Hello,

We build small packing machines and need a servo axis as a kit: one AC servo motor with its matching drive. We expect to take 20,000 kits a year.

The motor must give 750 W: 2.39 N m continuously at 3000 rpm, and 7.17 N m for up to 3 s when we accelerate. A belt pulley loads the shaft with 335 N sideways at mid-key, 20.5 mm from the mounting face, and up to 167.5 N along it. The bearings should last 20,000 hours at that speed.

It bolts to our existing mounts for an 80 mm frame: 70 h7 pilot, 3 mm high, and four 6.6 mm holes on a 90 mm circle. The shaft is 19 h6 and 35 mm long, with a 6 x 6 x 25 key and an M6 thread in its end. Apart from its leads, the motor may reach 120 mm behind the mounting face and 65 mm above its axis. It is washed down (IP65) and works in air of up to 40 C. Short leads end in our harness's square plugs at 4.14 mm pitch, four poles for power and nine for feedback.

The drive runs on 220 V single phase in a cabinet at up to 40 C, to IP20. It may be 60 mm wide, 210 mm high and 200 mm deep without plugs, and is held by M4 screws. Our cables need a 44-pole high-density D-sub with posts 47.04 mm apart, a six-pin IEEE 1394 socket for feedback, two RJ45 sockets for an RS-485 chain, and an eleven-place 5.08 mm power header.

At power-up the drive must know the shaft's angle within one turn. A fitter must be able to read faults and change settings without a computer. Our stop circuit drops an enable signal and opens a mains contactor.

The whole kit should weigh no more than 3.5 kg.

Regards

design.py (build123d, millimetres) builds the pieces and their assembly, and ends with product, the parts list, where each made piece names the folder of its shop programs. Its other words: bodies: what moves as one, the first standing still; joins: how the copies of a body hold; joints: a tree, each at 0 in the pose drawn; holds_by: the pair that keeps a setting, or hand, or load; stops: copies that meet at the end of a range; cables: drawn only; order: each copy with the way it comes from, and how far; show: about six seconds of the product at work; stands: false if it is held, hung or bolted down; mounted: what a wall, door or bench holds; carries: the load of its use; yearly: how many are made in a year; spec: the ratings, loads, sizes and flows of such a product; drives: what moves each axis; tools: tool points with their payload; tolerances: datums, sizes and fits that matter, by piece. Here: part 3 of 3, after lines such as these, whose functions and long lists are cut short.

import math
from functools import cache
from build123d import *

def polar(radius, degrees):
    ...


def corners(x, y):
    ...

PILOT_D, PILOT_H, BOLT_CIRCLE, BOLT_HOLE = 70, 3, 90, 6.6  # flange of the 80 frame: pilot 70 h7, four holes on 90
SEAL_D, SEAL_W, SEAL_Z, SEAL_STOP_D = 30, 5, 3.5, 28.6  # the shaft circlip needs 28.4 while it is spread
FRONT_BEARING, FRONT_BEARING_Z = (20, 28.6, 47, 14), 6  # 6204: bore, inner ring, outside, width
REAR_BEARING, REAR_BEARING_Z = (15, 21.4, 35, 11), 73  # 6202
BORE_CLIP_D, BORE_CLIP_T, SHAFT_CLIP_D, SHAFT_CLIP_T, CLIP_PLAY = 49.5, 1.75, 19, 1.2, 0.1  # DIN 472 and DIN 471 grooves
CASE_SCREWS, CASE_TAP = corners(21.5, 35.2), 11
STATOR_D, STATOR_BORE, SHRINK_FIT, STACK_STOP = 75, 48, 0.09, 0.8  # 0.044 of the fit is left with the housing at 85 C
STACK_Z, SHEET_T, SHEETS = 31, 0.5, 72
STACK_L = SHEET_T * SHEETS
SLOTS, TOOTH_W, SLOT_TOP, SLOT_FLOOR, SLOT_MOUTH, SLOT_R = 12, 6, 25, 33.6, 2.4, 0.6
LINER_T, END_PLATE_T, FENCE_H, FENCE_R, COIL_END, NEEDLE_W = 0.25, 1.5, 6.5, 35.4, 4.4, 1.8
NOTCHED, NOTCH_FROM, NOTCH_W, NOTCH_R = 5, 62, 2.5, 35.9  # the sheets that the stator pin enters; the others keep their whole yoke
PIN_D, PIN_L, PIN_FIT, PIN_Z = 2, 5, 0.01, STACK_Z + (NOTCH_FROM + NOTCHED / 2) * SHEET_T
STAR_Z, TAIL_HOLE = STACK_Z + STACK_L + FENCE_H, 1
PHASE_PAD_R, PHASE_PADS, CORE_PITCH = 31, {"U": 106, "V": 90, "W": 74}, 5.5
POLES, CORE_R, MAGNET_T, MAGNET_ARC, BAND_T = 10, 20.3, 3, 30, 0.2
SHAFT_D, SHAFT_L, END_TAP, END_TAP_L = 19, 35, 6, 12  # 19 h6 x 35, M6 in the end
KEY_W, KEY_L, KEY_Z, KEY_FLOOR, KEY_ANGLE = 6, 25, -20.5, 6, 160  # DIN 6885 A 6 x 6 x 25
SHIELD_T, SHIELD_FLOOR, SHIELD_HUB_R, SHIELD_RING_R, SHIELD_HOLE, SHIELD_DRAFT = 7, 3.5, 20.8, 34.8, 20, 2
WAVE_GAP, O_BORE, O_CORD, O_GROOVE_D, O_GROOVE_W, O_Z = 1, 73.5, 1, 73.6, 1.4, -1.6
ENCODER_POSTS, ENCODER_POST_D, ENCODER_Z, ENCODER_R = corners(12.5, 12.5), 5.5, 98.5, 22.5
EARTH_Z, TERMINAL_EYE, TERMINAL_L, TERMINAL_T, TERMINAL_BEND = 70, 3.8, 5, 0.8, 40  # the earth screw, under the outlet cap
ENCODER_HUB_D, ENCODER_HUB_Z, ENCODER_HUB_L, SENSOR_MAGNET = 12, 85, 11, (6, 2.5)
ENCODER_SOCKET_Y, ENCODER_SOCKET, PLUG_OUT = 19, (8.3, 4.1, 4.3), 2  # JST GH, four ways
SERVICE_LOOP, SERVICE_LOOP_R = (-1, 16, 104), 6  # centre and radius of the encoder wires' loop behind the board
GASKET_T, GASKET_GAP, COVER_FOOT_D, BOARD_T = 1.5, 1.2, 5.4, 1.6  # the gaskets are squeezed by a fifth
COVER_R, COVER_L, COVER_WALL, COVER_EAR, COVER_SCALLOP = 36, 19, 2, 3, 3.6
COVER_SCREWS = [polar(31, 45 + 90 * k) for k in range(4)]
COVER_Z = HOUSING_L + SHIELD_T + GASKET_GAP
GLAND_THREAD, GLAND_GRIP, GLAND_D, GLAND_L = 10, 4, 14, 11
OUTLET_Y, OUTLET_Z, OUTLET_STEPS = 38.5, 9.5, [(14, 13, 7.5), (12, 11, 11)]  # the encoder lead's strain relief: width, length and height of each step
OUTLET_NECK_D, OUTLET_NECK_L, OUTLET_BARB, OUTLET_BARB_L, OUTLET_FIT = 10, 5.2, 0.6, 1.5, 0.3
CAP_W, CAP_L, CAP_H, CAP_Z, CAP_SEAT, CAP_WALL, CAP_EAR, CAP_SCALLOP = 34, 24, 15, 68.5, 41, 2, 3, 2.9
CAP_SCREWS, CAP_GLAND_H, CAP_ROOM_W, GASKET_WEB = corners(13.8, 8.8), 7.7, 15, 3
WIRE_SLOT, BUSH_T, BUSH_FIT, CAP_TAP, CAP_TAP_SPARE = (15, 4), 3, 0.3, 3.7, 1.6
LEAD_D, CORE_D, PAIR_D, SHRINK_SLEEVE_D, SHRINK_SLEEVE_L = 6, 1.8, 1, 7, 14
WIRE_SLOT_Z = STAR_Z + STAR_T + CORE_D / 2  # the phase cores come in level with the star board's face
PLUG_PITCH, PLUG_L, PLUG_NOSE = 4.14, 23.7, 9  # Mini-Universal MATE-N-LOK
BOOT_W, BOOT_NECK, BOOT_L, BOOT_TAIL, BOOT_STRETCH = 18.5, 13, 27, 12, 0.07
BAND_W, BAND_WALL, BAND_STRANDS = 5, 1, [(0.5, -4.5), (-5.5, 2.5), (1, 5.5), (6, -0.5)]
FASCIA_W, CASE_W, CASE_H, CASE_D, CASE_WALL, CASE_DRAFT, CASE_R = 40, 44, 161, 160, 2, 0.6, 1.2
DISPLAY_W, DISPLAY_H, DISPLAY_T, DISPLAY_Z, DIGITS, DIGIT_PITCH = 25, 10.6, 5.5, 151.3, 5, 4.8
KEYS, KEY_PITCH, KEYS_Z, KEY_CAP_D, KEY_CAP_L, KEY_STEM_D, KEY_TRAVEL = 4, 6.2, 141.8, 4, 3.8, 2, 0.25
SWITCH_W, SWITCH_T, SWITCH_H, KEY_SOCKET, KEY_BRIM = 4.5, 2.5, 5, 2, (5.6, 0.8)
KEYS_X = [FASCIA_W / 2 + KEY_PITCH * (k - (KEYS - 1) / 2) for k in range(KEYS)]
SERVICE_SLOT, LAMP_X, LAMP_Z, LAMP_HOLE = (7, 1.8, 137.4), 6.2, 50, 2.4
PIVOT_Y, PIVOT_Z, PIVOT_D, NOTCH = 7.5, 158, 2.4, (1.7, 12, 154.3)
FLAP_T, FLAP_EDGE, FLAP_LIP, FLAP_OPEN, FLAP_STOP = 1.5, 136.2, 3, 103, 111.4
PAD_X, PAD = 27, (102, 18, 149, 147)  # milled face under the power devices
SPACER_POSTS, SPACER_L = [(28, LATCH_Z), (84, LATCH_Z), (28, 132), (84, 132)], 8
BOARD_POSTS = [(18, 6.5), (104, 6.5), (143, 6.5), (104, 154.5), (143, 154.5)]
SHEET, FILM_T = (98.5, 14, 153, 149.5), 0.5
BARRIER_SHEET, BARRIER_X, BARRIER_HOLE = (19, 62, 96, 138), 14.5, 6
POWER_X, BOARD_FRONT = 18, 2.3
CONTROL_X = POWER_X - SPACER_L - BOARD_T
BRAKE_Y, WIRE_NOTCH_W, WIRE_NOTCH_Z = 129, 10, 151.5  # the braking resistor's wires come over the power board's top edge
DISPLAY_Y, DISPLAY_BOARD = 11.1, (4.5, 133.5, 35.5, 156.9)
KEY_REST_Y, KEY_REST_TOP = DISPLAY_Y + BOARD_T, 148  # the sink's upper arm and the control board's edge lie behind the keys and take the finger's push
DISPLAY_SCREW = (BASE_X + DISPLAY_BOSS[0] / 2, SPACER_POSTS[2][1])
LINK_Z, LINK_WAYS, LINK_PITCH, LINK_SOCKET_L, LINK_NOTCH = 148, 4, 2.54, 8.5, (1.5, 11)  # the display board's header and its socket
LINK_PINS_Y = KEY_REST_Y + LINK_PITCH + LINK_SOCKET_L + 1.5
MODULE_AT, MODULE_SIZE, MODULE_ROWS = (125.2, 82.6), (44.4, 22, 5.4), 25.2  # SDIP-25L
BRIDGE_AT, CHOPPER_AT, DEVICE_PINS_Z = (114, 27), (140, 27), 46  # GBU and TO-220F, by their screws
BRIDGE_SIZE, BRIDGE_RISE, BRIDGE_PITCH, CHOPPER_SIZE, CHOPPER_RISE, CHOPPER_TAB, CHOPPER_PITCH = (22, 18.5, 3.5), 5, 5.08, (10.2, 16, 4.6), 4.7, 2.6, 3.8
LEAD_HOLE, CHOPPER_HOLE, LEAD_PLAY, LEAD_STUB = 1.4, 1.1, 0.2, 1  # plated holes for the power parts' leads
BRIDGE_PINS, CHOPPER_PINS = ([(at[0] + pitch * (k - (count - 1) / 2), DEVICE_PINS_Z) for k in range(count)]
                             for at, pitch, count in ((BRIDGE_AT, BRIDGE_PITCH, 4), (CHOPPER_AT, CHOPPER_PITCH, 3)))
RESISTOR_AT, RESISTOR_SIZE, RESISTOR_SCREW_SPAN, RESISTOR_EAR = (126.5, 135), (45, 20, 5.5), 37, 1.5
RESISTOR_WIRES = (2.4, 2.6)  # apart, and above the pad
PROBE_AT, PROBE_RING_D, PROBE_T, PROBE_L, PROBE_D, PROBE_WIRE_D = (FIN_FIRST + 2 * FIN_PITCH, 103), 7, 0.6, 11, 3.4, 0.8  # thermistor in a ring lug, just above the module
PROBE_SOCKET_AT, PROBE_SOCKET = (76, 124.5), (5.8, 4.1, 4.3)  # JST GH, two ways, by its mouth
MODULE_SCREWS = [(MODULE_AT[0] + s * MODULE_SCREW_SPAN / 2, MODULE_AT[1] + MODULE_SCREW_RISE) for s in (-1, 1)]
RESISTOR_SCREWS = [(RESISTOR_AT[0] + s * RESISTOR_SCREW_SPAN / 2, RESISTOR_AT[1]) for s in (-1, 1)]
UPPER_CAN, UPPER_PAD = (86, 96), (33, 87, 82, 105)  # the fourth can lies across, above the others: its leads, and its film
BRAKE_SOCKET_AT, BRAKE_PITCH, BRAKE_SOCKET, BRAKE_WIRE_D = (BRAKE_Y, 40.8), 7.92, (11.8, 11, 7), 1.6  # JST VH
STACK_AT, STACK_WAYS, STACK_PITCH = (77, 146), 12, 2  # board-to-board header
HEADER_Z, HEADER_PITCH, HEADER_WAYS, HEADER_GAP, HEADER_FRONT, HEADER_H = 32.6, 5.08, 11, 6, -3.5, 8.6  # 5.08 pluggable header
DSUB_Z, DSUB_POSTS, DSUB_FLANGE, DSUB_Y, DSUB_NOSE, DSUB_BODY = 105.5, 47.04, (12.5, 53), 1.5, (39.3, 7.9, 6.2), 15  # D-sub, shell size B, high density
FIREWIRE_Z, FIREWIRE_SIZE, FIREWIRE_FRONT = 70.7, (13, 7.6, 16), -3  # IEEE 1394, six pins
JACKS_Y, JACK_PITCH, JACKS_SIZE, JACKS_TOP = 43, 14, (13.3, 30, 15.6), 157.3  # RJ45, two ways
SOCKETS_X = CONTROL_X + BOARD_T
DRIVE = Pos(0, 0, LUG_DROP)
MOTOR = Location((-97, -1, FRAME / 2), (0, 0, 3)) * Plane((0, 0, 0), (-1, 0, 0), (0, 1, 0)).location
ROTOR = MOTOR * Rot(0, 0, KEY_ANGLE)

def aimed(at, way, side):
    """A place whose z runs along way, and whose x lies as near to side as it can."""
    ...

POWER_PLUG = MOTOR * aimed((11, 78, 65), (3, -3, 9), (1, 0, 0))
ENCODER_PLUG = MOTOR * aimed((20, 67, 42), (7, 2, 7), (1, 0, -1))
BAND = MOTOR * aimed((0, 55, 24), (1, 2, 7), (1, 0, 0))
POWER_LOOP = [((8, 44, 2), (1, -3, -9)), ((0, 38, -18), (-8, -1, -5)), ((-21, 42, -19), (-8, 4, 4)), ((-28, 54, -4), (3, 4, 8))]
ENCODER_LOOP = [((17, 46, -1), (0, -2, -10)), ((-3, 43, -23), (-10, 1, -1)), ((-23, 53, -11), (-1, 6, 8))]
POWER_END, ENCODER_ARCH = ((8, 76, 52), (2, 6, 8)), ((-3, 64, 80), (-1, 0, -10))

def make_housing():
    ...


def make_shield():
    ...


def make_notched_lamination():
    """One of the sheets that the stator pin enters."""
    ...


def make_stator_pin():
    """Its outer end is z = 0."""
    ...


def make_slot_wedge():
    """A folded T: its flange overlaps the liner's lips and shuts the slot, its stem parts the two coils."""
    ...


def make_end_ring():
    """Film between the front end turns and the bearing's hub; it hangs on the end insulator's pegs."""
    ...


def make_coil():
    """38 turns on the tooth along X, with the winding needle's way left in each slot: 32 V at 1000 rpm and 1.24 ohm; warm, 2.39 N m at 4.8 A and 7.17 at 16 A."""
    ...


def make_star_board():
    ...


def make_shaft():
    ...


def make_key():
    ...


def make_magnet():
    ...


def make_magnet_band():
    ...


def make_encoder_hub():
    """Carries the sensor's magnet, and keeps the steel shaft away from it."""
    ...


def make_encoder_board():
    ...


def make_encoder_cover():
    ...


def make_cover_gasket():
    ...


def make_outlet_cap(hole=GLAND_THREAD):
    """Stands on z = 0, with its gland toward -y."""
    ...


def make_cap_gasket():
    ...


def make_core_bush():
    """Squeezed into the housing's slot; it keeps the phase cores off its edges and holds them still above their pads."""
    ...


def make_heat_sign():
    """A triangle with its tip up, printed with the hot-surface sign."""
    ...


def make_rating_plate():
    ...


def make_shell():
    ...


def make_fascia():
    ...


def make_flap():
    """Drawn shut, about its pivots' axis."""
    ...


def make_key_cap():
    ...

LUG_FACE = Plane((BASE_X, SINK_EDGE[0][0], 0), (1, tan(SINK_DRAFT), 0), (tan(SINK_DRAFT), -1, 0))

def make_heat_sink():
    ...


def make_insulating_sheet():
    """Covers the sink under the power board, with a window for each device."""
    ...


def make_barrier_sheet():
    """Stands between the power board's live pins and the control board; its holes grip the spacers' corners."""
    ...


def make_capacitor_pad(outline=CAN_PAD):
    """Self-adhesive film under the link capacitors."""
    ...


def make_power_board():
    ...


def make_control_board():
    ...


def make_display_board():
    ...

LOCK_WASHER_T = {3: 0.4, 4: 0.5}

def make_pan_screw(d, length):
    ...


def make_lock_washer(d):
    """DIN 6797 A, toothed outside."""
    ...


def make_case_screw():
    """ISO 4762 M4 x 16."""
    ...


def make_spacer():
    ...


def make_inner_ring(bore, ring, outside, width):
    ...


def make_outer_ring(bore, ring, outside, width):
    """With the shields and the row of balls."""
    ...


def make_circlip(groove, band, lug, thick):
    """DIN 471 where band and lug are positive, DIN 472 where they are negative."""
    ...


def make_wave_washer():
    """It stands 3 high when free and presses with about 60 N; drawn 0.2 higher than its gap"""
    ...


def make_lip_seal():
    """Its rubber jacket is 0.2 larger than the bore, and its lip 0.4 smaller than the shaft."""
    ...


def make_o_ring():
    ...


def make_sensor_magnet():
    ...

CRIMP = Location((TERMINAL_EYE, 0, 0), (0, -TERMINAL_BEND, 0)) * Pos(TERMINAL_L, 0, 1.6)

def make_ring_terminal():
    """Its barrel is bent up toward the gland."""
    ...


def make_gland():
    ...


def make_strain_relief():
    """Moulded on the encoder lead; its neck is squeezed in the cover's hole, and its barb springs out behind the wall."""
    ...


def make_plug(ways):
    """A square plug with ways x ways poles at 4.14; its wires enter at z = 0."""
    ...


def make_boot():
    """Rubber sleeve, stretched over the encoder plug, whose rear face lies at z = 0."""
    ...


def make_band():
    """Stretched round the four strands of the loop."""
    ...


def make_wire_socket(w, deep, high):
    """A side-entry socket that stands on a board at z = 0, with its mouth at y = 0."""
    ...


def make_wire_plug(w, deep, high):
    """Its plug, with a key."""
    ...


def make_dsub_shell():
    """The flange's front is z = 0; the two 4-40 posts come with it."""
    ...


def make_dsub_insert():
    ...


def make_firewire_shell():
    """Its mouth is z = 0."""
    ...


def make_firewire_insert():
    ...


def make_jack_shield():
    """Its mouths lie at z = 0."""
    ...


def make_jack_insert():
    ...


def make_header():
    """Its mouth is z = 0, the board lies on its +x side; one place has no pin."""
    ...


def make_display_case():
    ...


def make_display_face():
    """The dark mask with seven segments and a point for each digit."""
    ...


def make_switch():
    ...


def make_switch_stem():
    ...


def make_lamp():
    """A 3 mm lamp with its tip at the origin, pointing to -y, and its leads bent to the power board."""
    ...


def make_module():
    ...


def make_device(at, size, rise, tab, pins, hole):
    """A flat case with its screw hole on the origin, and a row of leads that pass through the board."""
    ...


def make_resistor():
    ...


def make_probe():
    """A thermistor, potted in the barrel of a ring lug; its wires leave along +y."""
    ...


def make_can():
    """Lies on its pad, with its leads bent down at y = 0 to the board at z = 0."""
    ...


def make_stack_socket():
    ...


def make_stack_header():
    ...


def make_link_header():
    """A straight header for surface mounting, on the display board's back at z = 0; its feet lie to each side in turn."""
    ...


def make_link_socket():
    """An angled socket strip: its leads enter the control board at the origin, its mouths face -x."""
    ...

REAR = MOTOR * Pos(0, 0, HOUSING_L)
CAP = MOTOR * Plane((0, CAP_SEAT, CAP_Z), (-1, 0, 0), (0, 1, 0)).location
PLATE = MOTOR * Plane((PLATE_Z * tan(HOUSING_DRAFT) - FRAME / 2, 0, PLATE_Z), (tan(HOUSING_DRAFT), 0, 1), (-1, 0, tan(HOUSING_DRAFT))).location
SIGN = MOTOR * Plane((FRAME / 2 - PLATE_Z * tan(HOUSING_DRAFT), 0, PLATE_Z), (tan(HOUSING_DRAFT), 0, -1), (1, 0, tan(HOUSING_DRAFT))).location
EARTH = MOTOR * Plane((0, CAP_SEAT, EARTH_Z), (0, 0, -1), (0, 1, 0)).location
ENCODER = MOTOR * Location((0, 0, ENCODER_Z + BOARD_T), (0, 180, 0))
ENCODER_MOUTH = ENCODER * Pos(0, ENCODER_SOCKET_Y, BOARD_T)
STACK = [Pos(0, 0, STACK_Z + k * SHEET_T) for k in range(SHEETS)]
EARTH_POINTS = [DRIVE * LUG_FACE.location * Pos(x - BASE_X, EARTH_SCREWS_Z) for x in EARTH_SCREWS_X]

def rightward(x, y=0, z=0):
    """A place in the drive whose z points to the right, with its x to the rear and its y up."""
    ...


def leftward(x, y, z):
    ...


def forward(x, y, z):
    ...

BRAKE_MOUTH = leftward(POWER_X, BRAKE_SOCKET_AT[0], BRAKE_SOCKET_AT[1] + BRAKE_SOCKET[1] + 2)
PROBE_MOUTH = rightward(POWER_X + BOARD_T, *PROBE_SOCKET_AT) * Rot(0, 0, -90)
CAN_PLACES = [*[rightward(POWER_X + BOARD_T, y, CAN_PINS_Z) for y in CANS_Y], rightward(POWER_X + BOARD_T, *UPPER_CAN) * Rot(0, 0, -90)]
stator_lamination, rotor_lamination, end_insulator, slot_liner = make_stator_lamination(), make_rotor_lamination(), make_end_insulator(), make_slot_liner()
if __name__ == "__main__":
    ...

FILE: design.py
    coil, slot_wedge, magnet, case_screw, spacer, can = make_coil(), make_slot_wedge(), make_magnet(), make_case_screw(), make_spacer(), make_can()
    notched_lamination = make_notched_lamination()
    switch, switch_stem, key_cap, lock_washer = make_switch(), make_switch_stem(), make_key_cap(), make_lock_washer(4)
    m25x6, m3x6, m3x8, m3x10, m4x6 = (make_pan_screw(*size) for size in ((2.5, 6), (3, 6), (3, 8), (3, 10), (4, 6)))
    jacks = DRIVE * Pos(SOCKETS_X + JACKS_SIZE[0] / 2, JACKS_Y, JACKS_TOP)
    dsub = forward(SOCKETS_X + DSUB_FLANGE[0] / 2, DSUB_Y, DSUB_Z)
    firewire = forward(SOCKETS_X + FIREWIRE_SIZE[0] / 2, FIREWIRE_FRONT, FIREWIRE_Z)
    assembly = Compound(children=[
        MOTOR * make_housing(),  # Housing-1
        *[MOTOR * place * stator_lamination for place in STACK[:NOTCH_FROM] + STACK[NOTCH_FROM + NOTCHED:]],  # Stator lamination
        *[MOTOR * place * notched_lamination for place in STACK[NOTCH_FROM:NOTCH_FROM + NOTCHED]],  # Notched lamination
        *[MOTOR * place * end_insulator for place in (Location((0, 0, STACK_Z), (180, 0, 0)), Pos(0, 0, STACK_Z + STACK_L))],  # End insulator
        *[MOTOR * Location((0, 0, STACK_Z - END_PLATE_T), (0, 0, 360 * k / SLOTS)) * slot_liner for k in range(SLOTS)],  # Slot liner
        *[MOTOR * Location((0, 0, STACK_Z + STACK_L / 2), (0, 0, 360 * (k + 0.5) / SLOTS)) * coil for k in range(SLOTS)],  # Coil
        *[MOTOR * Location((0, 0, STACK_Z + STACK_L / 2), (0, 0, 360 * k / SLOTS)) * slot_wedge for k in range(SLOTS)],  # Slot wedge
        MOTOR * Pos(0, 0, STACK_Z - FENCE_H - LINER_T) * make_end_ring(),  # End ring-1
        MOTOR * Pos(0, 0, STAR_Z) * make_star_board(),  # Star board-1
        MOTOR * Pos(0, 0, FRONT_BEARING_Z) * make_outer_ring(*FRONT_BEARING),  # Front bearing outer ring-1
        ROTOR * Pos(0, 0, FRONT_BEARING_Z) * make_inner_ring(*FRONT_BEARING),  # Front bearing inner ring-1
        MOTOR * Pos(0, 0, FRONT_BEARING_Z + FRONT_BEARING[3]) * make_circlip(BORE_CLIP_D, -4.4, -6.4, BORE_CLIP_T),  # Bore circlip-1
        ROTOR * make_shaft(),  # Shaft-1
        ROTOR * Pos(KEY_FLOOR, 0, KEY_Z) * make_key(),  # Key-1
        ROTOR * Pos(0, 0, FRONT_BEARING_Z - SHAFT_CLIP_T) * make_circlip(SHAFT_CLIP_D, 2.6, 4, SHAFT_CLIP_T),  # Shaft circlip-1
        MOTOR * Pos(0, 0, SEAL_Z - SEAL_W) * make_lip_seal(),  # Shaft seal-1
        *[ROTOR * place * rotor_lamination for place in STACK],  # Rotor lamination
        *[ROTOR * Location((0, 0, STACK_Z), (0, 0, 360 * k / POLES)) * magnet for k in range(POLES)],  # Magnet
        ROTOR * Pos(0, 0, STACK_Z) * make_magnet_band(),  # Magnet band-1
        MOTOR * Pos(0, 0, REAR_BEARING_Z) * make_outer_ring(*REAR_BEARING),  # Rear bearing outer ring-1
        ROTOR * Pos(0, 0, REAR_BEARING_Z) * make_inner_ring(*REAR_BEARING),  # Rear bearing inner ring-1
        MOTOR * Pos(0, 0, REAR_BEARING_Z + REAR_BEARING[3] - 0.1) * make_wave_washer(),  # Wave washer-1
        REAR * make_shield(),  # Rear shield-1
        REAR * Pos(0, 0, O_Z) * make_o_ring(),  # O-ring-1
        CAP * Pos(0, PIN_Z - CAP_Z, 0) * make_stator_pin(),  # Stator pin-1
        CAP * Pos(0, WIRE_SLOT_Z - CAP_Z, -BUSH_T) * make_core_bush(),  # Core bush-1
        EARTH * make_ring_terminal(),  # Earth terminal-1
        EARTH * Pos(0, 0, TERMINAL_T) * make_lock_washer(3),  # Motor earth washer-1
        EARTH * Pos(0, 0, TERMINAL_T + LOCK_WASHER_T[3]) * make_pan_screw(3, 5),  # Motor earth screw-1
        *[REAR * Pos(x, y, SHIELD_T) * case_screw for x, y in CASE_SCREWS],  # Case screw
        ROTOR * Pos(0, 0, ENCODER_HUB_Z) * make_encoder_hub(),  # Encoder hub-1
        ROTOR * Pos(0, 0, ENCODER_HUB_Z + ENCODER_HUB_L - SENSOR_MAGNET[1]) * make_sensor_magnet(),  # Sensor magnet-1
        ENCODER * make_encoder_board(),  # Encoder board-1
        ENCODER_MOUTH * make_wire_socket(*ENCODER_SOCKET),  # Encoder socket-1
        ENCODER_MOUTH * make_wire_plug(*ENCODER_SOCKET),  # Encoder inner plug-1
        *[MOTOR * Pos(x, y, ENCODER_Z + BOARD_T) * m25x6 for x, y in ENCODER_POSTS],  # Encoder screw
        REAR * Pos(0, 0, SHIELD_T) * make_cover_gasket(),  # Cover gasket-1
        MOTOR * Pos(0, 0, COVER_Z) * make_encoder_cover(),  # Encoder cover-1
        *[MOTOR * Pos(x, y, COVER_Z + COVER_EAR) * m3x8 for x, y in COVER_SCREWS],  # Cover screw
        CAP * make_cap_gasket(),  # Cap gasket-1
        CAP * make_outlet_cap(),  # Outlet cap-1
        *[CAP * Pos(x, y, CAP_EAR) * m25x6 for x, y in CAP_SCREWS],  # Cap screw
        CAP * Location((0, -CAP_L / 2, CAP_GLAND_H), (90, 0, 0)) * make_gland(),  # Gland-1
        MOTOR * Location((0, OUTLET_Y, COVER_Z + OUTLET_Z), (-90, 0, 0)) * make_strain_relief(),  # Strain relief-1
        PLATE * make_rating_plate(),  # Rating plate-1
        SIGN * make_heat_sign(),  # Heat sign-1
        POWER_PLUG * make_plug(2),  # Power plug-1
        ENCODER_PLUG * make_plug(3),  # Encoder plug-1
        ENCODER_PLUG * make_boot(),  # Plug boot-1
        BAND * make_band(),  # Lead band-1

        DRIVE * make_heat_sink(),  # Heat sink-1
        rightward(PAD_X - FILM_T) * make_insulating_sheet(),  # Insulating sheet-1
        leftward(PAD_X, *RESISTOR_AT) * make_resistor(),  # Braking resistor-1
        *[leftward(PAD_X - RESISTOR_EAR, y, z) * m3x6 for y, z in RESISTOR_SCREWS],  # Resistor screw
        leftward(PAD_X, *PROBE_AT) * make_probe(),  # Sink thermistor-1
        leftward(PAD_X - PROBE_T, *PROBE_AT) * m3x6,  # Thermistor screw-1
        rightward(POWER_X) * make_power_board(),  # Power board-1
        rightward(POWER_X + BOARD_T) * make_capacitor_pad(),  # Capacitor pad-1
        rightward(POWER_X + BOARD_T) * make_capacitor_pad(UPPER_PAD),  # Upper capacitor pad-1
        leftward(PAD_X, *MODULE_AT) * make_module(),  # Power module-1
        leftward(PAD_X, *BRIDGE_AT) * make_device(BRIDGE_AT, BRIDGE_SIZE, BRIDGE_RISE, BRIDGE_SIZE[2], BRIDGE_PINS, LEAD_HOLE),  # Bridge rectifier-1
        leftward(PAD_X, *CHOPPER_AT) * make_device(CHOPPER_AT, CHOPPER_SIZE, CHOPPER_RISE, CHOPPER_TAB, CHOPPER_PINS, CHOPPER_HOLE),  # Brake transistor-1
        *[leftward(PAD_X - MODULE_SIZE[2], y, z) * m3x10 for y, z in MODULE_SCREWS],  # Module screw
        *[leftward(PAD_X - thick, *at) * m3x8 for thick, at in ((BRIDGE_SIZE[2], BRIDGE_AT), (CHOPPER_TAB, CHOPPER_AT))],  # Device screw
        *[place * can for place in CAN_PLACES],  # Link capacitor
        BRAKE_MOUTH * make_wire_socket(*BRAKE_SOCKET),  # Resistor socket-1
        BRAKE_MOUTH * make_wire_plug(*BRAKE_SOCKET),  # Resistor plug-1
        PROBE_MOUTH * make_wire_socket(*PROBE_SOCKET),  # Thermistor socket-1
        PROBE_MOUTH * make_wire_plug(*PROBE_SOCKET),  # Thermistor plug-1
        forward(POWER_X - HEADER_H / 2, HEADER_FRONT, HEADER_Z) * make_header(),  # Power terminal header-1
        DRIVE * Pos(LAMP_X, BOARD_FRONT, LAMP_Z) * make_lamp(),  # Charge lamp-1
        rightward(POWER_X - 2, *STACK_AT) * make_stack_header(),  # Board header-1
        leftward(POWER_X, *BOARD_POSTS[0]) * make_lock_washer(3),  # Board earth washer-1
        leftward(POWER_X - LOCK_WASHER_T[3], *BOARD_POSTS[0]) * m3x6,  # Board earth screw-1
        *[leftward(POWER_X, y, z) * m3x6 for y, z in BOARD_POSTS[1:]],  # Power board screw
        *[leftward(POWER_X, y, z) * spacer for y, z in SPACER_POSTS],  # Spacer
        rightward(BARRIER_X) * make_barrier_sheet(),  # Barrier sheet-1
        rightward(CONTROL_X) * make_control_board(),  # Control board-1
        rightward(SOCKETS_X, *STACK_AT) * make_stack_socket(),  # Board socket-1
        *[leftward(CONTROL_X, y, z) * m3x6 for y, z in SPACER_POSTS],  # Control board screw
        dsub * make_dsub_shell(),  # IO socket shell-1
        dsub * make_dsub_insert(),  # IO socket insert-1
        firewire * make_firewire_shell(),  # Feedback socket shell-1
        firewire * make_firewire_insert(),  # Feedback socket insert-1
        jacks * make_jack_shield(),  # Bus socket shield-1
        jacks * make_jack_insert(),  # Bus socket insert-1
        rightward(SOCKETS_X, LINK_PINS_Y, LINK_Z) * make_link_socket(),  # Display socket-1
        forward(SOCKETS_X + LINK_PITCH / 2, KEY_REST_Y, LINK_Z) * make_link_header(),  # Display header-1
        forward(0, KEY_REST_Y, 0) * make_display_board(),  # Display board-1
        forward(DISPLAY_SCREW[0], DISPLAY_Y, DISPLAY_SCREW[1]) * m25x6,  # Display screw-1
        forward(FASCIA_W / 2, DISPLAY_Y, DISPLAY_Z) * make_display_case(),  # Display case-1
        forward(FASCIA_W / 2, DISPLAY_Y - DISPLAY_T + 0.1, DISPLAY_Z) * make_display_face(),  # Display face-1
        *[forward(x, DISPLAY_Y, KEYS_Z) * switch for x in KEYS_X],  # Key switch
        *[forward(x, DISPLAY_Y, KEYS_Z) * switch_stem for x in KEYS_X],  # Key switch stem
        *[forward(x, DISPLAY_Y - SWITCH_H + KEY_SOCKET, KEYS_Z) * key_cap for x in KEYS_X],  # Key cap
        DRIVE * make_shell(),  # Shell-1
        DRIVE * make_fascia(),  # Fascia-1
        DRIVE * Location((FASCIA_W / 2, PIVOT_Y, PIVOT_Z), (-FLAP_OPEN, 0, 0)) * make_flap(),  # Flap-1
        *[place * lock_washer for place in EARTH_POINTS],  # Earth washer
        *[place * Pos(0, 0, LOCK_WASHER_T[4]) * m4x6 for place in EARTH_POINTS],  # Earth screw
    ])


# ---------------------------------------------------------------- the product
def spot(place, *point):
    return [round(v, 3) for v in (place * Pos(*point)).position]


def heading(place, *way):
    return [round(v, 6) for v in ((place * Pos(*way)).position - place.position).normalized()]


def copies(name, count):
    return [f"{name}-{k + 1}" for k in range(count)]


def made(name, material, finish, **words):
    return name, {"folder": name.lower().replace(" ", "_"), "material": material, "finish": finish, **words}


def bought(name, sold_as, finish=None, **words):
    return name, {"bought": sold_as, **({"finish": finish} if finish else {}), **words}


def thread(male, d, pitch, start, end):
    return {"male": male, "d": d, "pitch": pitch, "from": [0, 0, start], "to": [0, 0, end]}


def put(names, way=None, travel=0, **words):
    return {"put": [names] if isinstance(names, str) else names, **({"from": way, "travel": travel} if way else {}), **words}


def pack(name, sheets):
    """The sheets leave the die as one interlocked pack."""
    return {"group": name, "steps": [put(sheets[0]), *[put(sheet, BACK, 5) for sheet in sheets[1:]]]}

def radial(degrees, place=MOTOR):
    return heading(place, *polar(1, degrees), 0)


def run(place, *points):
    return [["frame", spot(place, *at), heading(place, *way)] for at, way in points]


def cable(d, finish, through):
    return {"d": d, "finish": finish, "through": through}


BACK, FRONT, UP = heading(MOTOR, 0, 0, 1), heading(MOTOR, 0, 0, -1), [0, 0, 1]
LEFT, RIGHT, NEAR, FAR = [-1, 0, 0], [1, 0, 0], [0, -1, 0], [0, 1, 0]
PLAIN_SHEETS, ROTOR_SHEETS = copies("Stator lamination", SHEETS - NOTCHED), copies("Rotor lamination", SHEETS)
STATOR_SHEETS = PLAIN_SHEETS[:NOTCH_FROM] + copies("Notched lamination", NOTCHED) + PLAIN_SHEETS[NOTCH_FROM:]
COILS, LINERS, WEDGES, MAGNETS = copies("Coil", SLOTS), copies("Slot liner", SLOTS), copies("Slot wedge", SLOTS), copies("Magnet", POLES)
SWITCHES, STEMS, KEY_CAPS = copies("Key switch", KEYS), copies("Key switch stem", KEYS), copies("Key cap", KEYS)
CANS = copies("Link capacitor", len(CAN_PLACES))
BLACK, BLACK_PAINT, TIN = "#1c1c1e plastic", "#1e1e20 paint", "nickel"
TACT_SWITCH, DISPLAY_UNIT = "tact switch 4.5 x 4.5 x 5, 1.6 N, 12 V 50 mA", "LED display, five digits of 7 mm, common anode"
DSUB_UNIT, FIREWIRE_UNIT, JACK_UNIT = "D-sub socket HD44, angled, with 4-40 posts", "IEEE 1394 socket, six pins, upright", "RJ45 socket 1 x 2, shielded, angled"
PLUG_SERIES = "Mini-Universal MATE-N-LOK plug"

CORE_COLOURS = ("#c8281e plastic", "#2860c8 plastic", "black plastic", "#a0c030 plastic")  # U, V, W, earth
CAP_AXIS, CAP_INSIDE, COVER_AXIS = CAP_SEAT + CAP_GLAND_H, CAP_Z - CAP_L / 2 + 2, COVER_Z + OUTLET_Z
OUTLET_TIP = OUTLET_Y - OUTLET_NECK_L - OUTLET_BARB_L


def inner_core(k):
    """From the power lead's jacket through the bush in the housing's slot to the star board, or to the earth terminal under the cap."""
    side, level, back, lay = k - 1, WIRE_SLOT_Z, (0, 0, 1), 1.4
    if k == len(PHASE_PADS):
        return run(MOTOR, ((0, CAP_AXIS - lay, CAP_INSIDE), back)) + run(EARTH * CRIMP, *[((x, 0, 0), (-1, 0, 0)) for x in (0, -3)])
    x, high = side * CORE_PITCH, CAP_AXIS + lay * (1 - abs(side))
    return run(MOTOR, ((side * lay, high, CAP_INSIDE), back), ((x, high, level - 6.5), back), ((x, high - 6.5, level), (0, -1, 0)), ((x, CAP_SEAT - BUSH_T, level), (0, -1, 0)),
               ((*polar(PHASE_PAD_R, list(PHASE_PADS.values())[k]), level), (0.8 * side, -1, 0)))


def banded(out, loop, back):
    """Forward through the band as strand out, round the loop, and through it again as strand back."""
    return run(BAND, ((*BAND_STRANDS[out], 0), (3, 1, -10))) + run(MOTOR, *loop) + run(BAND, ((*BAND_STRANDS[back], 0), (4, 0, 10)))


def shrink_sleeve(*stations):
    return run(MOTOR * aimed(*POWER_END, (1, 0, 0)), *[((0, 0, z), (0, 0, 1)) for z in stations])


def outer_core(k):
    x, y = corners(1, 1)[k]
    return run(MOTOR * aimed(*POWER_END, (1, 0, 0)), ((x, y, 0), (0, 0, 1))) + run(POWER_PLUG, *[((x * PLUG_PITCH / 2, y * PLUG_PITCH / 2, z), (0, 0, 1)) for z in (0, 5)])


def encoder_wire(k):
    """From the encoder lead's jacket to the inner plug, in a loop behind the board that lets the cover lie aside while the plug goes in."""
    x, down, up = (k - 1.5) * 1.25, (0, -1, 0), (0, 1, 0)
    (cx, cy, z), r = SERVICE_LOOP, SERVICE_LOOP_R - x
    plug_y, plug_z, side = ENCODER_SOCKET_Y + PLUG_OUT, ENCODER_Z - ENCODER_SOCKET[2] / 2, cx + SERVICE_LOOP_R
    loop = [((cx - r, cy, z), down), ((cx, cy - r, z), (1, 0, 0)), ((cx + r, cy, z), up), ((cx + r, plug_y, z), up)]
    over_edge = ((side / 2 - x, plug_y + math.hypot(side, z - plug_z) / 2, (z + plug_z) / 2), (-side, 0, plug_z - z))
    return run(MOTOR, ((x, OUTLET_TIP, COVER_AXIS), down), *loop, over_edge) + run(ENCODER_MOUTH, ((x, PLUG_OUT, ENCODER_SOCKET[2] / 2), down))


def brake_wire(side):
    """From the braking resistor through the notch in the power board, and down its far side."""
    (apart, high), bend, down = RESISTOR_WIRES, 6, (0, 0, -1)
    x, y, top = PAD_X - high, BRAKE_Y + side * apart / 2, WIRE_NOTCH_Z + 3
    return (run(DRIVE, ((x, y, RESISTOR_AT[1]), UP), ((x, y, top - bend), UP), ((x - bend, y, top), LEFT), *[((x - 2 * bend, y, z), down) for z in (top - bend, MODULE_AT[1])])
            + run(BRAKE_MOUTH, ((-side * BRAKE_PITCH / 2, PLUG_OUT, BRAKE_SOCKET[2] / 2), (0, -1, 0))))


def probe_wire(side):
    """From the thermistor along the sink to its plug, on the control side of the power board."""
    apart, bend = side * (PROBE_WIRE_D / 2 + 0.1), 7
    x, y, end = PAD_X - PROBE_D / 2 - 0.1, PROBE_AT[0] + apart, PROBE_AT[1] + PROBE_L
    return (run(DRIVE, ((x, y, end - 2), UP), ((x, y, end), UP), *[((x, ahead, end + bend + apart), NEAR) for ahead in (PROBE_AT[0] - bend, SHEET[0])])
            + run(PROBE_MOUTH, ((-side * 1.25 / 2, PLUG_OUT, PROBE_SOCKET[2] / 2), (0, -1, 0))))


product = {
    "name": "AC servo kit, 750 W",
    "yearly": 20000,
    "pieces": dict([
        made("Housing", "aluminium A356", BLACK_PAINT),  # hardened to T6 in the foundry, which is no step of its own here
        made("Rear shield", "aluminium A380", BLACK_PAINT),
        made("Stator lamination", "electrical steel M400-50A", "steel"),
        made("Notched lamination", "electrical steel M400-50A", "steel"),
        made("Rotor lamination", "electrical steel M400-50A", "steel"),
        made("End insulator", "PA6-GF30 V0", "#e4dcc4 plastic"),
        made("End ring", "PET", "#f0eee6 plastic"),
        made("Star board", "FR4", "green"),
        made("Shaft", "steel C45", "steel"),
        made("Encoder hub", "brass C360", "brass"),
        made("Encoder board", "FR4", "green"),
        made("Cover gasket", "rubber FKM", "black rubber"),
        made("Encoder cover", "PA6-GF30 V0", BLACK),
        made("Cap gasket", "rubber FKM", "black rubber"),
        made("Core bush", "rubber FKM", "black rubber"),
        made("Outlet cap", "PA6-GF30 V0", BLACK),
        made("Rating plate", "PET", "#b4bcc8 plastic"),  # its print repeats the hot-surface sign
        made("Heat sign", "PET", "#f0c020 plastic"),
        made("Heat sink", "aluminium A380", "aluminium"),
        made("Insulating sheet", "PC V0", BLACK),
        made("Barrier sheet", "PC V0", BLACK, flexible=True),
        made("Capacitor pad", "PC V0", BLACK),
        made("Upper capacitor pad", "PC V0", BLACK),
        made("Power board", "FR4", "green"),
        made("Control board", "FR4", "green"),
        made("Display board", "FR4", "green"),
        made("Key cap", "PC-ABS V0", BLACK),
        made("Shell", "PC-ABS V0", BLACK),
        made("Fascia", "PC-ABS V0", BLACK),
        made("Flap", "PC", "#7c1e14 plastic", flexible=True),  # its cheeks spring over the pivots
        bought("Coil", "enamelled copper wire 0.75, class F, 38 turns, all of one hand", "copper", material="copper", grams=16),
        bought("Slot liner", "slot insulation, polyester DMD 0.25, class F, folded", "#f0eee6 plastic", material="PET", grams=0.3, flexible=True),
        bought("Slot wedge", "T slot wedge with phase separator, polyester DMD 0.25, class F, folded", "#f0eee6 plastic", material="PET", grams=0.35, flexible=True),
        bought("Magnet", "arc magnet NdFeB N38SH, 3 x 36, 30 degrees", "nickel", material="NdFeB", grams=9.2),
        bought("Magnet band", "glass-fibre banding tape with epoxy", "#c8b870 plastic", material="glass fibre", grams=2),
        bought("Front bearing outer ring", "BEARING 6204"), bought("Front bearing inner ring", "BEARING 6204"),
        bought("Rear bearing outer ring", "BEARING 6202"), bought("Rear bearing inner ring", "BEARING 6202"),
        bought("Bore circlip", "circlip DIN 472, 47 x 1.75", "blackened steel", material="spring steel", grams=7.5, flexible=True),
        bought("Shaft circlip", "circlip DIN 471, 20 x 1.2", "blackened steel", material="spring steel", grams=1.5, flexible=True),
        bought("Wave washer", "wave washer for a 35 bearing, 0.3 thick, 3 high", "blackened steel", material="spring steel", grams=0.7, flexible=True),
        bought("Key", "parallel key DIN 6885 A 6 x 6 x 25", "steel", material="steel C45", grams=6.7),
        bought("Stator pin", "parallel pin 2 m6 x 5, hardened", "steel", material="steel", grams=0.12),
        bought("Shaft seal", "lip seal 20 x 30 x 5, FKM", "black rubber", material="rubber FKM", grams=3),
        bought("O-ring", f"ORING {O_BORE}x{O_CORD}", "black rubber", material="rubber FKM"),
        bought("Earth terminal", "ring terminal M3, 0.75 mm2", TIN, material="copper", grams=0.3),
        bought("Sensor magnet", "MAGNET 6x2.5"),  # magnetised across its diameter
        bought("Encoder socket", "JST GH socket, four ways, side entry", "#ece6d4 plastic", material="PA6", grams=0.2),
        bought("Encoder inner plug", "JST GH plug, four ways", "white plastic", material="PBT-GF30", grams=0.1),
        bought("Gland", "cable gland M10 x 1, IP68, for a 6 mm lead", BLACK, material="PA6", grams=2, threads=[thread(True, GLAND_THREAD, 1, 0, -GLAND_GRIP)]),
        bought("Strain relief", "moulded-on strain relief for a 6 mm lead, IP67", "black rubber", material="TPE", grams=2),
        bought("Power plug", PLUG_SERIES + ", four poles, 600 V 9 A", "#eeeae0 plastic", material="PA6", grams=3),
        bought("Encoder plug", PLUG_SERIES + ", nine poles", "#eeeae0 plastic", material="PA6", grams=5),
        bought("Plug boot", "rubber boot for a nine-pole plug", "black rubber", material="rubber", grams=4),
        bought("Lead band", "rubber band, 5 wide", "#d2a038 plastic", material="rubber NR", grams=0.2),
        # screws without a toothed washer have a locking patch, and the power parts lie on thermal paste; neither is drawn
        bought("Case screw", "ISO4762 M4x16", "blackened steel"),
        bought("Encoder screw", "ISO7045 M2.5x6"), bought("Display screw", "ISO7045 M2.5x6"), bought("Cap screw", "ISO7045 M2.5x6", "blackened steel"),
        bought("Cover screw", "ISO7045 M3x8", "blackened steel"), bought("Device screw", "ISO7045 M3x8"), bought("Module screw", "ISO7045 M3x10"),
        *[bought(name, "ISO7045 M3x6") for name in ("Board earth screw", "Resistor screw", "Thermistor screw", "Power board screw", "Control board screw")],
        bought("Motor earth screw", "ISO7045 M3x5"), bought("Earth screw", "ISO7045 M4x6", TIN),
        # the toothed washers come captive on their screws, and are listed and fitted as pieces of their own
        bought("Earth washer", "toothed lock washer DIN 6797 A for M4", "brass", material="phosphor bronze", grams=0.15),
        *[bought(name, "toothed lock washer DIN 6797 A for M3", "brass", material="phosphor bronze", grams=0.06) for name in ("Motor earth washer", "Board earth washer")],
        bought("Spacer", "hexagon spacer M3 x 8, male and female", "brass", material="brass", grams=1.6,
               threads=[thread(True, 3, 0.5, 0, -6), thread(False, 3, 0.5, SPACER_L, SPACER_L - 6)]),
        bought("Braking resistor", "flat braking resistor 50 ohm, 40 W on a heat sink, with built-in thermal fuse 184 C, 450 V DC", "aluminium", material="aluminium", grams=14),
        bought("Resistor socket", "JST VH socket, two poles at 7.92, side entry", "white plastic", material="PA6", grams=1),
        bought("Resistor plug", "JST VH plug, two poles at 7.92, 10 A", "white plastic", material="PA6", grams=0.8),
        bought("Sink thermistor", "NTC thermistor 10k in an M3 ring lug, insulated for 4 kV, with double-insulated wires", TIN, material="copper", grams=0.7),
        bought("Thermistor socket", "JST GH socket, two ways, side entry", "#ece6d4 plastic", material="PA6", grams=0.15),
        bought("Thermistor plug", "JST GH plug, two ways", "white plastic", material="PBT-GF30", grams=0.06),
        bought("Power module", "IGBT power module STGIPS30C60, 600 V 30 A", BLACK, material="epoxy", grams=13),
        bought("Bridge rectifier", "bridge rectifier GBU15K, 800 V 15 A", BLACK, material="epoxy", grams=4),
        bought("Brake transistor", "IGBT STGF20H60DF, 600 V 20 A, insulated TO-220F", BLACK, material="epoxy", grams=2),
        bought("Link capacitor", "electrolytic capacitor 390 uF 400 V, 22 x 50, 105 C, ripple 1.6 A at 105 C and 2.6 A at 65 C", "#30241c plastic", material="aluminium", grams=29),
        bought("Power terminal header", "pluggable terminal header 5.08, eleven places, 320 V 15 A", BLACK, material="PA6-GF30 V0", grams=5),
        bought("Charge lamp", "red LED 3 mm with formed leads", "#c0281e plastic", material="epoxy", grams=0.2),
        bought("Board header", "pin header 2 x 12 at 2.0", BLACK, material="PA6-GF30 V0", grams=0.7),
        bought("Board socket", "socket strip 2 x 12 at 2.0", BLACK, material="PA6-GF30 V0", grams=1),
        bought("Display header", "straight pin header 1 x 4 at 2.54, surface mounted", BLACK, material="PA6-GF30 V0", grams=0.2),
        bought("Display socket", "angled socket strip 1 x 4 at 2.54", BLACK, material="PA6-GF30 V0", grams=0.4),
        bought("IO socket shell", DSUB_UNIT, TIN, material="steel", grams=6), bought("IO socket insert", DSUB_UNIT, BLACK, material="PBT-GF30 V0", grams=12),
        bought("Feedback socket shell", FIREWIRE_UNIT, TIN, material="brass", grams=2), bought("Feedback socket insert", FIREWIRE_UNIT, BLACK, material="PBT-GF30 V0", grams=1),
        bought("Bus socket shield", JACK_UNIT, TIN, material="brass", grams=3), bought("Bus socket insert", JACK_UNIT, BLACK, material="PBT-GF30 V0", grams=5),
        bought("Display case", DISPLAY_UNIT, "#e6e6e6 plastic", material="epoxy", grams=2), bought("Display face", DISPLAY_UNIT, "#24222c plastic", material="PET", grams=0.1),
        bought("Key switch", TACT_SWITCH, TIN, material="PA6", grams=0.1), bought("Key switch stem", TACT_SWITCH, BLACK, material="PA6", grams=0.02),
    ]),
    "bodies": {
        "frame": ["Housing-1", "Heat sink-1"],
        "rotor": ["Shaft-1", "Key-1", "Shaft circlip-1", "Front bearing inner ring-1", "Rear bearing inner ring-1", *ROTOR_SHEETS, *MAGNETS,
                  "Magnet band-1", "Encoder hub-1", "Sensor magnet-1"],
        "flap": ["Flap-1"],
        **{f"key {k + 1}": [STEMS[k], KEY_CAPS[k]] for k in range(KEYS)},
    },
    "joins": [
        *[[a, b, "press"] for sheets in (STATOR_SHEETS, ROTOR_SHEETS) for a, b in zip(sheets, sheets[1:])],  # the interlocks, which the die presses home as it stacks
        *[[sheet, "Housing-1", "press"] for sheet in STATOR_SHEETS],  # the housing is shrunk on hot
        *[[sheet, "Shaft-1", "press"] for sheet in ROTOR_SHEETS],  # their tongues carry the torque
        ["End insulator-1", STATOR_SHEETS[0], "glue"], ["End insulator-2", STATOR_SHEETS[-1], "glue"],  # the winding's resin
        *[[liner, "End insulator-1", "glue"] for liner in LINERS], *[[wedge, liner, "glue"] for wedge, liner in zip(WEDGES, LINERS)], ["End ring-1", "End insulator-1", "glue"],
        *[[coil, "End insulator-2", "tie"] for coil in COILS], *[[coil, "Star board-1", "solder"] for coil in COILS],
        *[[magnet, ROTOR_SHEETS[SHEETS // 2], "magnet"] for magnet in MAGNETS],  # each clings to the whole stack and is bonded to it with epoxy
        *[["Magnet band-1", magnet, "glue"] for magnet in MAGNETS],
        *[[name, "Shaft-1", "press"] for name in ("Key-1", "Front bearing inner ring-1", "Rear bearing inner ring-1")],
        ["Encoder hub-1", "Shaft-1", "glue"],  # retaining compound
        ["Front bearing outer ring-1", "Housing-1", "press"], ["Shaft seal-1", "Housing-1", "press"], ["Stator pin-1", "Housing-1", "press"],
        ["Sensor magnet-1", "Encoder hub-1", "glue"], ["Rating plate-1", "Housing-1", "glue"], ["Heat sign-1", "Housing-1", "glue"], ["Insulating sheet-1", "Heat sink-1", "glue"],
        ["Encoder inner plug-1", "Encoder socket-1", "press"], ["Resistor plug-1", "Resistor socket-1", "press"],
        ["Thermistor plug-1", "Thermistor socket-1", "press"],  # these three latch as sold
        *[["Barrier sheet-1", spacer, "press"] for spacer in copies("Spacer", len(SPACER_POSTS))],
        ["Plug boot-1", "Encoder plug-1", "press"], ["Strain relief-1", "Encoder cover-1", "press"], ["Core bush-1", "Housing-1", "press"],
        # the leads of sockets, capacitors and the module are drawn only as far as their board's face, or left out
        ["Encoder socket-1", "Encoder board-1", "solder"],
        *[[name, "Power board-1", "solder"] for name in ("Power module-1", "Bridge rectifier-1", "Brake transistor-1", *CANS, "Resistor socket-1", "Thermistor socket-1",
                                                        "Power terminal header-1", "Charge lamp-1", "Board header-1")],
        *[[name, "Capacitor pad-1", "glue"] for name in ("Power board-1", *CANS[:-1])],
        *[[name, "Upper capacitor pad-1", "glue"] for name in ("Power board-1", CANS[-1])],
        *[[name, "Control board-1", "solder"] for name in ("Board socket-1", "IO socket insert-1", "Feedback socket shell-1", "Bus socket shield-1", "Display socket-1")],
        *[[name, "Display board-1", "solder"] for name in ("Display header-1", "Display case-1", *SWITCHES)],
        *[[cap, stem, "press"] for cap, stem in zip(KEY_CAPS, STEMS)],
        ["Shell-1", "Heat sink-1", "snap"], ["Fascia-1", "Shell-1", "snap"],
    ],
    "joints": [
        {"name": "shaft", "type": "hinge", "on": "frame", "moves": "rotor", "at": spot(MOTOR, 0, 0, 0), "axis": BACK},
        {"name": "flap", "type": "hinge", "on": "frame", "moves": "flap", "at": spot(DRIVE, FASCIA_W / 2, PIVOT_Y, PIVOT_Z), "axis": LEFT,
         "range": [-FLAP_OPEN, FLAP_STOP - FLAP_OPEN], "holds_by": ["Fascia-1", "Flap-1"]},
        *[{"name": f"key {k + 1}", "type": "slide", "on": "frame", "moves": f"key {k + 1}", "at": spot(DRIVE, x, DISPLAY_Y, KEYS_Z), "axis": FAR,
           "range": [0, KEY_TRAVEL], "holds_by": [SWITCHES[k], STEMS[k]]} for k, x in enumerate(KEYS_X)],
    ],
    "stops": [{"joint": "flap", "at": at, "between": ["Flap-1", "Fascia-1"]} for at in (-FLAP_OPEN, FLAP_STOP - FLAP_OPEN)],
    "drives": [{"joint": "shaft", "by": [STATOR_SHEETS[SHEETS // 2], "Magnet-1"], "rated": 2.39, "peak": 7.17, "speed": 3000 * 6, "brake": False}],
    "tools": [{"on": "Shaft-1", "at": spot(MOTOR, 0, 0, KEY_Z), "payload_kg": 34}],
    "carries": [{"on": ["Shaft-1"], "newtons": 335}],
    # Rails: mains 220 V 7 A on L1 and L2, with a 10 A fuse, feeds the bridge.
    #   Link 311 V, 3 A mean and 9 A at peak torque, from the bridge and four capacitors (1560 uF; 1.6 A of ripple in each at rated power).
    #   A link from P to D in the machine's plug puts the braking resistor in (50 ohm, 7.6 A in pulses); its thermal fuse opens if the transistor fails short.
    #   15 V 0.33 A from a flyback module on the link, for the gates, the inrush relay and the charge lamp; 5 V 0.1 A from it for the current and voltage sensors.
    #   5 V 0.4 A from a converter with reinforced insulation for control board, display and encoder; 3.3 V from it for the processors. The machine brings 24 V to CN1.
    # Motor: the power module (600 V, 30 A) drives U, V and W on the header; the power lead (4 x 0.75 mm2, 4.8 A, 16 A for 3 s: 22.6 A crest) ends on the star board.
    #   The current sensors read to 25 A; 30 to 41 A in any of the three legs shuts the module down by its own comparator.
    # Encoder: 5 V and RS-485 from CN2, through the encoder lead. Braking resistor: the brake transistor, through two wires. No holding brake; the fan and its supply are still to come.
    #   A TVS array clamps the RS-485 pair at each end of that lead, and another the bus at the RJ45 sockets. The machine's terminator plug ends that bus at its last drive.
    # Sink thermistor: 3.3 V and the processor's HEAT input, through two wires; at 90 C the drive stops motor and chopper. Outputs on CN1: four Darlington couplers, 24 V 50 mA.
    # Earth: two screws on the sink's lug; from the sink through a post to PE on the header and on to the motor's housing, and through two spacers to the sockets' shells.
    # Stop: the machine's stop button opens the enable input on CN1, which shuts the power module down. The extension cables belong to the machine.
    "cables": [
        cable(LEAD_D, "black rubber", run(MOTOR, *[((0, CAP_AXIS, z), (0, 0, -1)) for z in (CAP_INSIDE, CAP_Z - CAP_L / 2 - GLAND_L)])
              + banded(0, POWER_LOOP, 1) + shrink_sleeve(-SHRINK_SLEEVE_L)),
        cable(SHRINK_SLEEVE_D, "black rubber", shrink_sleeve(-SHRINK_SLEEVE_L, 0)),
        cable(LEAD_D, "black rubber", run(MOTOR, *[((0, y, COVER_AXIS), (0, 1, 0)) for y in (OUTLET_TIP, OUTLET_Y + OUTLET_STEPS[-1][2])], ENCODER_ARCH)
              + banded(3, ENCODER_LOOP, 2) + run(ENCODER_PLUG, *[((0, 0, z), (0, 0, 1)) for z in (-BOOT_TAIL, 0)])),
        *[cable(CORE_D, colour, way(k)) for way in (inner_core, outer_core) for k, colour in enumerate(CORE_COLOURS)],
        *[cable(PAIR_D, colour, encoder_wire(k)) for k, colour in enumerate(("#c8281e plastic", "black plastic", "#2860c8 plastic", "white plastic"))],
        *[cable(BRAKE_WIRE_D, "white plastic", brake_wire(side)) for side in (-1, 1)],
        *[cable(PROBE_WIRE_D, "black plastic", probe_wire(side)) for side in (-1, 1)],
    ],
    "order": [
        put("Housing-1"),
        {"group": "stator", "steps": [
            pack("stator pack", STATOR_SHEETS), put("@stator pack"),
            put("End insulator-1", FRONT, 10), put("End insulator-2", BACK, 10), put(LINERS, BACK, 50),
            *[put(coil, in_place="wound") for coil in COILS], put(WEDGES, BACK, 55), put("End ring-1", FRONT, 5), put("Star board-1", BACK, 10)]},
        put("@stator", BACK, 65), put("Stator pin-1", UP, 10),
        put(["Front bearing outer ring-1", "Front bearing inner ring-1"], BACK, 80), put("Bore circlip-1", BACK, 65),
        {"group": "rotor", "steps": [
            put("Shaft-1"), pack("rotor pack", ROTOR_SHEETS), put("@rotor pack", BACK, 65),
            *[put(magnet, radial(360 * k / POLES, ROTOR), 10) for k, magnet in enumerate(MAGNETS)], put("Magnet band-1", in_place="wound"),
            put(["Rear bearing outer ring-1", "Rear bearing inner ring-1"], BACK, 25)]},
        put("@rotor", BACK, 120),
        put("Shaft circlip-1", FRONT, 45), put("Shaft seal-1", FRONT, 45), put("Key-1", radial(0, ROTOR), 10),
        # the power lead comes with gland, cap and gasket pushed back on it: its earth core is screwed on, and the phases are soldered while the rear is open
        put("Core bush-1", UP, 10), put("Earth terminal-1", UP, 10), put("Motor earth washer-1", UP, 10), put("Motor earth screw-1", UP, 15),
        {"group": "shield", "steps": [put("Rear shield-1"), put("O-ring-1", FRONT, 10), put("Wave washer-1", FRONT, 15)]},
        put("@shield", BACK, 25), put(copies("Case screw", 4), BACK, 20),
        {"group": "hub", "steps": [put("Encoder hub-1"), put("Sensor magnet-1", BACK, 5)]}, put("@hub", BACK, 18),
        {"group": "encoder", "steps": [put("Encoder board-1"), put("Encoder socket-1", FRONT, 8)]}, put("@encoder", BACK, 10),
        put(copies("Encoder screw", 4), BACK, 10), put("Encoder inner plug-1", UP, 25),
        put("Cover gasket-1", BACK, 18), {"group": "cover", "steps": [put("Encoder cover-1"), put("Strain relief-1", UP, 10)]}, put("@cover", BACK, 20),
        put(copies("Cover screw", 4), BACK, 25),
        put("Cap gasket-1", UP, 5), put("Outlet cap-1", UP, 18), put(copies("Cap screw", 4), UP, 20), put("Gland-1", FRONT, 10),
        put("Rating plate-1", heading(PLATE, 0, 0, 1), 5), put("Heat sign-1", heading(SIGN, 0, 0, 1), 5),
        put("Power plug-1", heading(POWER_PLUG, 0, 0, 1), 10), put("Encoder plug-1", heading(ENCODER_PLUG, 0, 0, 1), 10),
        put("Plug boot-1", heading(ENCODER_PLUG, 0, 0, -1), 18), put("Lead band-1", in_place="tied"),  # the band is stretched over the loop

        put("Heat sink-1", UP, 100), put("Insulating sheet-1", LEFT, 30), put("Braking resistor-1", LEFT, 30), put(copies("Resistor screw", 2), LEFT, 35),
        put("Sink thermistor-1", LEFT, 30), put("Thermistor screw-1", LEFT, 35),
        {"group": "power stage", "steps": [
            put("Power board-1"), put(["Capacitor pad-1", "Upper capacitor pad-1", "Thermistor socket-1"], RIGHT, 25), put(["Power module-1", "Bridge rectifier-1", "Brake transistor-1", *CANS], RIGHT, 25),
            put(["Power terminal header-1", "Board header-1", "Resistor socket-1"], LEFT, 20), put("Charge lamp-1", LEFT, 20)]},
        put("@power stage", LEFT, 45), put("Board earth washer-1", LEFT, 25), put("Board earth screw-1", LEFT, 25),
        put(copies("Power board screw", len(BOARD_POSTS) - 1), LEFT, 25), put(copies("Module screw", 2), LEFT, 35),
        put(copies("Device screw", 2), LEFT, 35), put("Resistor plug-1", path=[[0, 0, 12], [-25, 0, 0]]), put("Thermistor plug-1", path=[[0, 6, 0], [30, 0, 0]]),
        put(copies("Spacer", len(SPACER_POSTS)), LEFT, 25), put("Barrier sheet-1", LEFT, 20),
        {"group": "display", "steps": [
            put("Display board-1"), put("Display header-1", FAR, 10), put(["Display case-1", "Display face-1"], NEAR, 10),
            *[put([switch, stem], NEAR, 10) for switch, stem in zip(SWITCHES, STEMS)], put(KEY_CAPS, NEAR, 8)]},
        {"group": "control", "steps": [
            put("Control board-1"), put(["Board socket-1", "Display socket-1"], RIGHT, 10), put(["IO socket shell-1", "IO socket insert-1"], RIGHT, 15),
            put(["Feedback socket shell-1", "Feedback socket insert-1"], RIGHT, 15), put(["Bus socket shield-1", "Bus socket insert-1"], RIGHT, 15)]},
        put("@control", LEFT, 40), put(copies("Control board screw", len(SPACER_POSTS)), LEFT, 20), put("@display", NEAR, 30), put("Display screw-1", NEAR, 25),
        put("Shell-1", NEAR, 170),
        {"group": "front", "steps": [put("Fascia-1"), put("Flap-1", UP, 12)]}, put("@front", NEAR, 50),
        *[put(copies(name, 2), heading(LUG_FACE.location, 0, 0, 1), 12) for name in ("Earth washer", "Earth screw")],
    ],
    "show": [
        {"move": {"flap": -FLAP_OPEN}, "seconds": 0.8}, {"move": {"flap": 0}, "seconds": 0.8},
        {"move": {"key 4": KEY_TRAVEL}, "seconds": 0.2}, {"move": {"key 4": 0}, "seconds": 0.2},
        {"move": {"shaft": 90}, "seconds": 0.5}, {"move": {"shaft": -90}, "seconds": 0.7}, {"move": {"shaft": 1440}, "seconds": 3, "steady": True},
    ],
    # the stator's seat is bored evenly about its size, so that the shrink fit still grips in a hot housing
    "tolerances": {"Housing": {"features": [{"at": [0, 0, STACK_Z + STACK_L / 2], "d": STATOR_D, "size": "JS7"}]}},
    "stands": False,
    "mounted": ["Housing-1", "Heat sink-1"],
    # IP20 is the vented drive's rating, and the motor is sealed to IP65
    "spec": {"grams": 3180, "volts": 220, "watts": 750, "ip": 20, "mates": [["Housing-1", f"PCD {BOLT_CIRCLE}"]],
             "loads": [{"on": "Shaft-1", "newtons": 335, "way": [0, 0, -1], "at": spot(MOTOR, 0, 0, KEY_Z)},
                       {"on": "Shaft-1", "newtons": 167.5, "way": BACK, "at": spot(MOTOR, 0, 0, -SHAFT_L)}]},
}
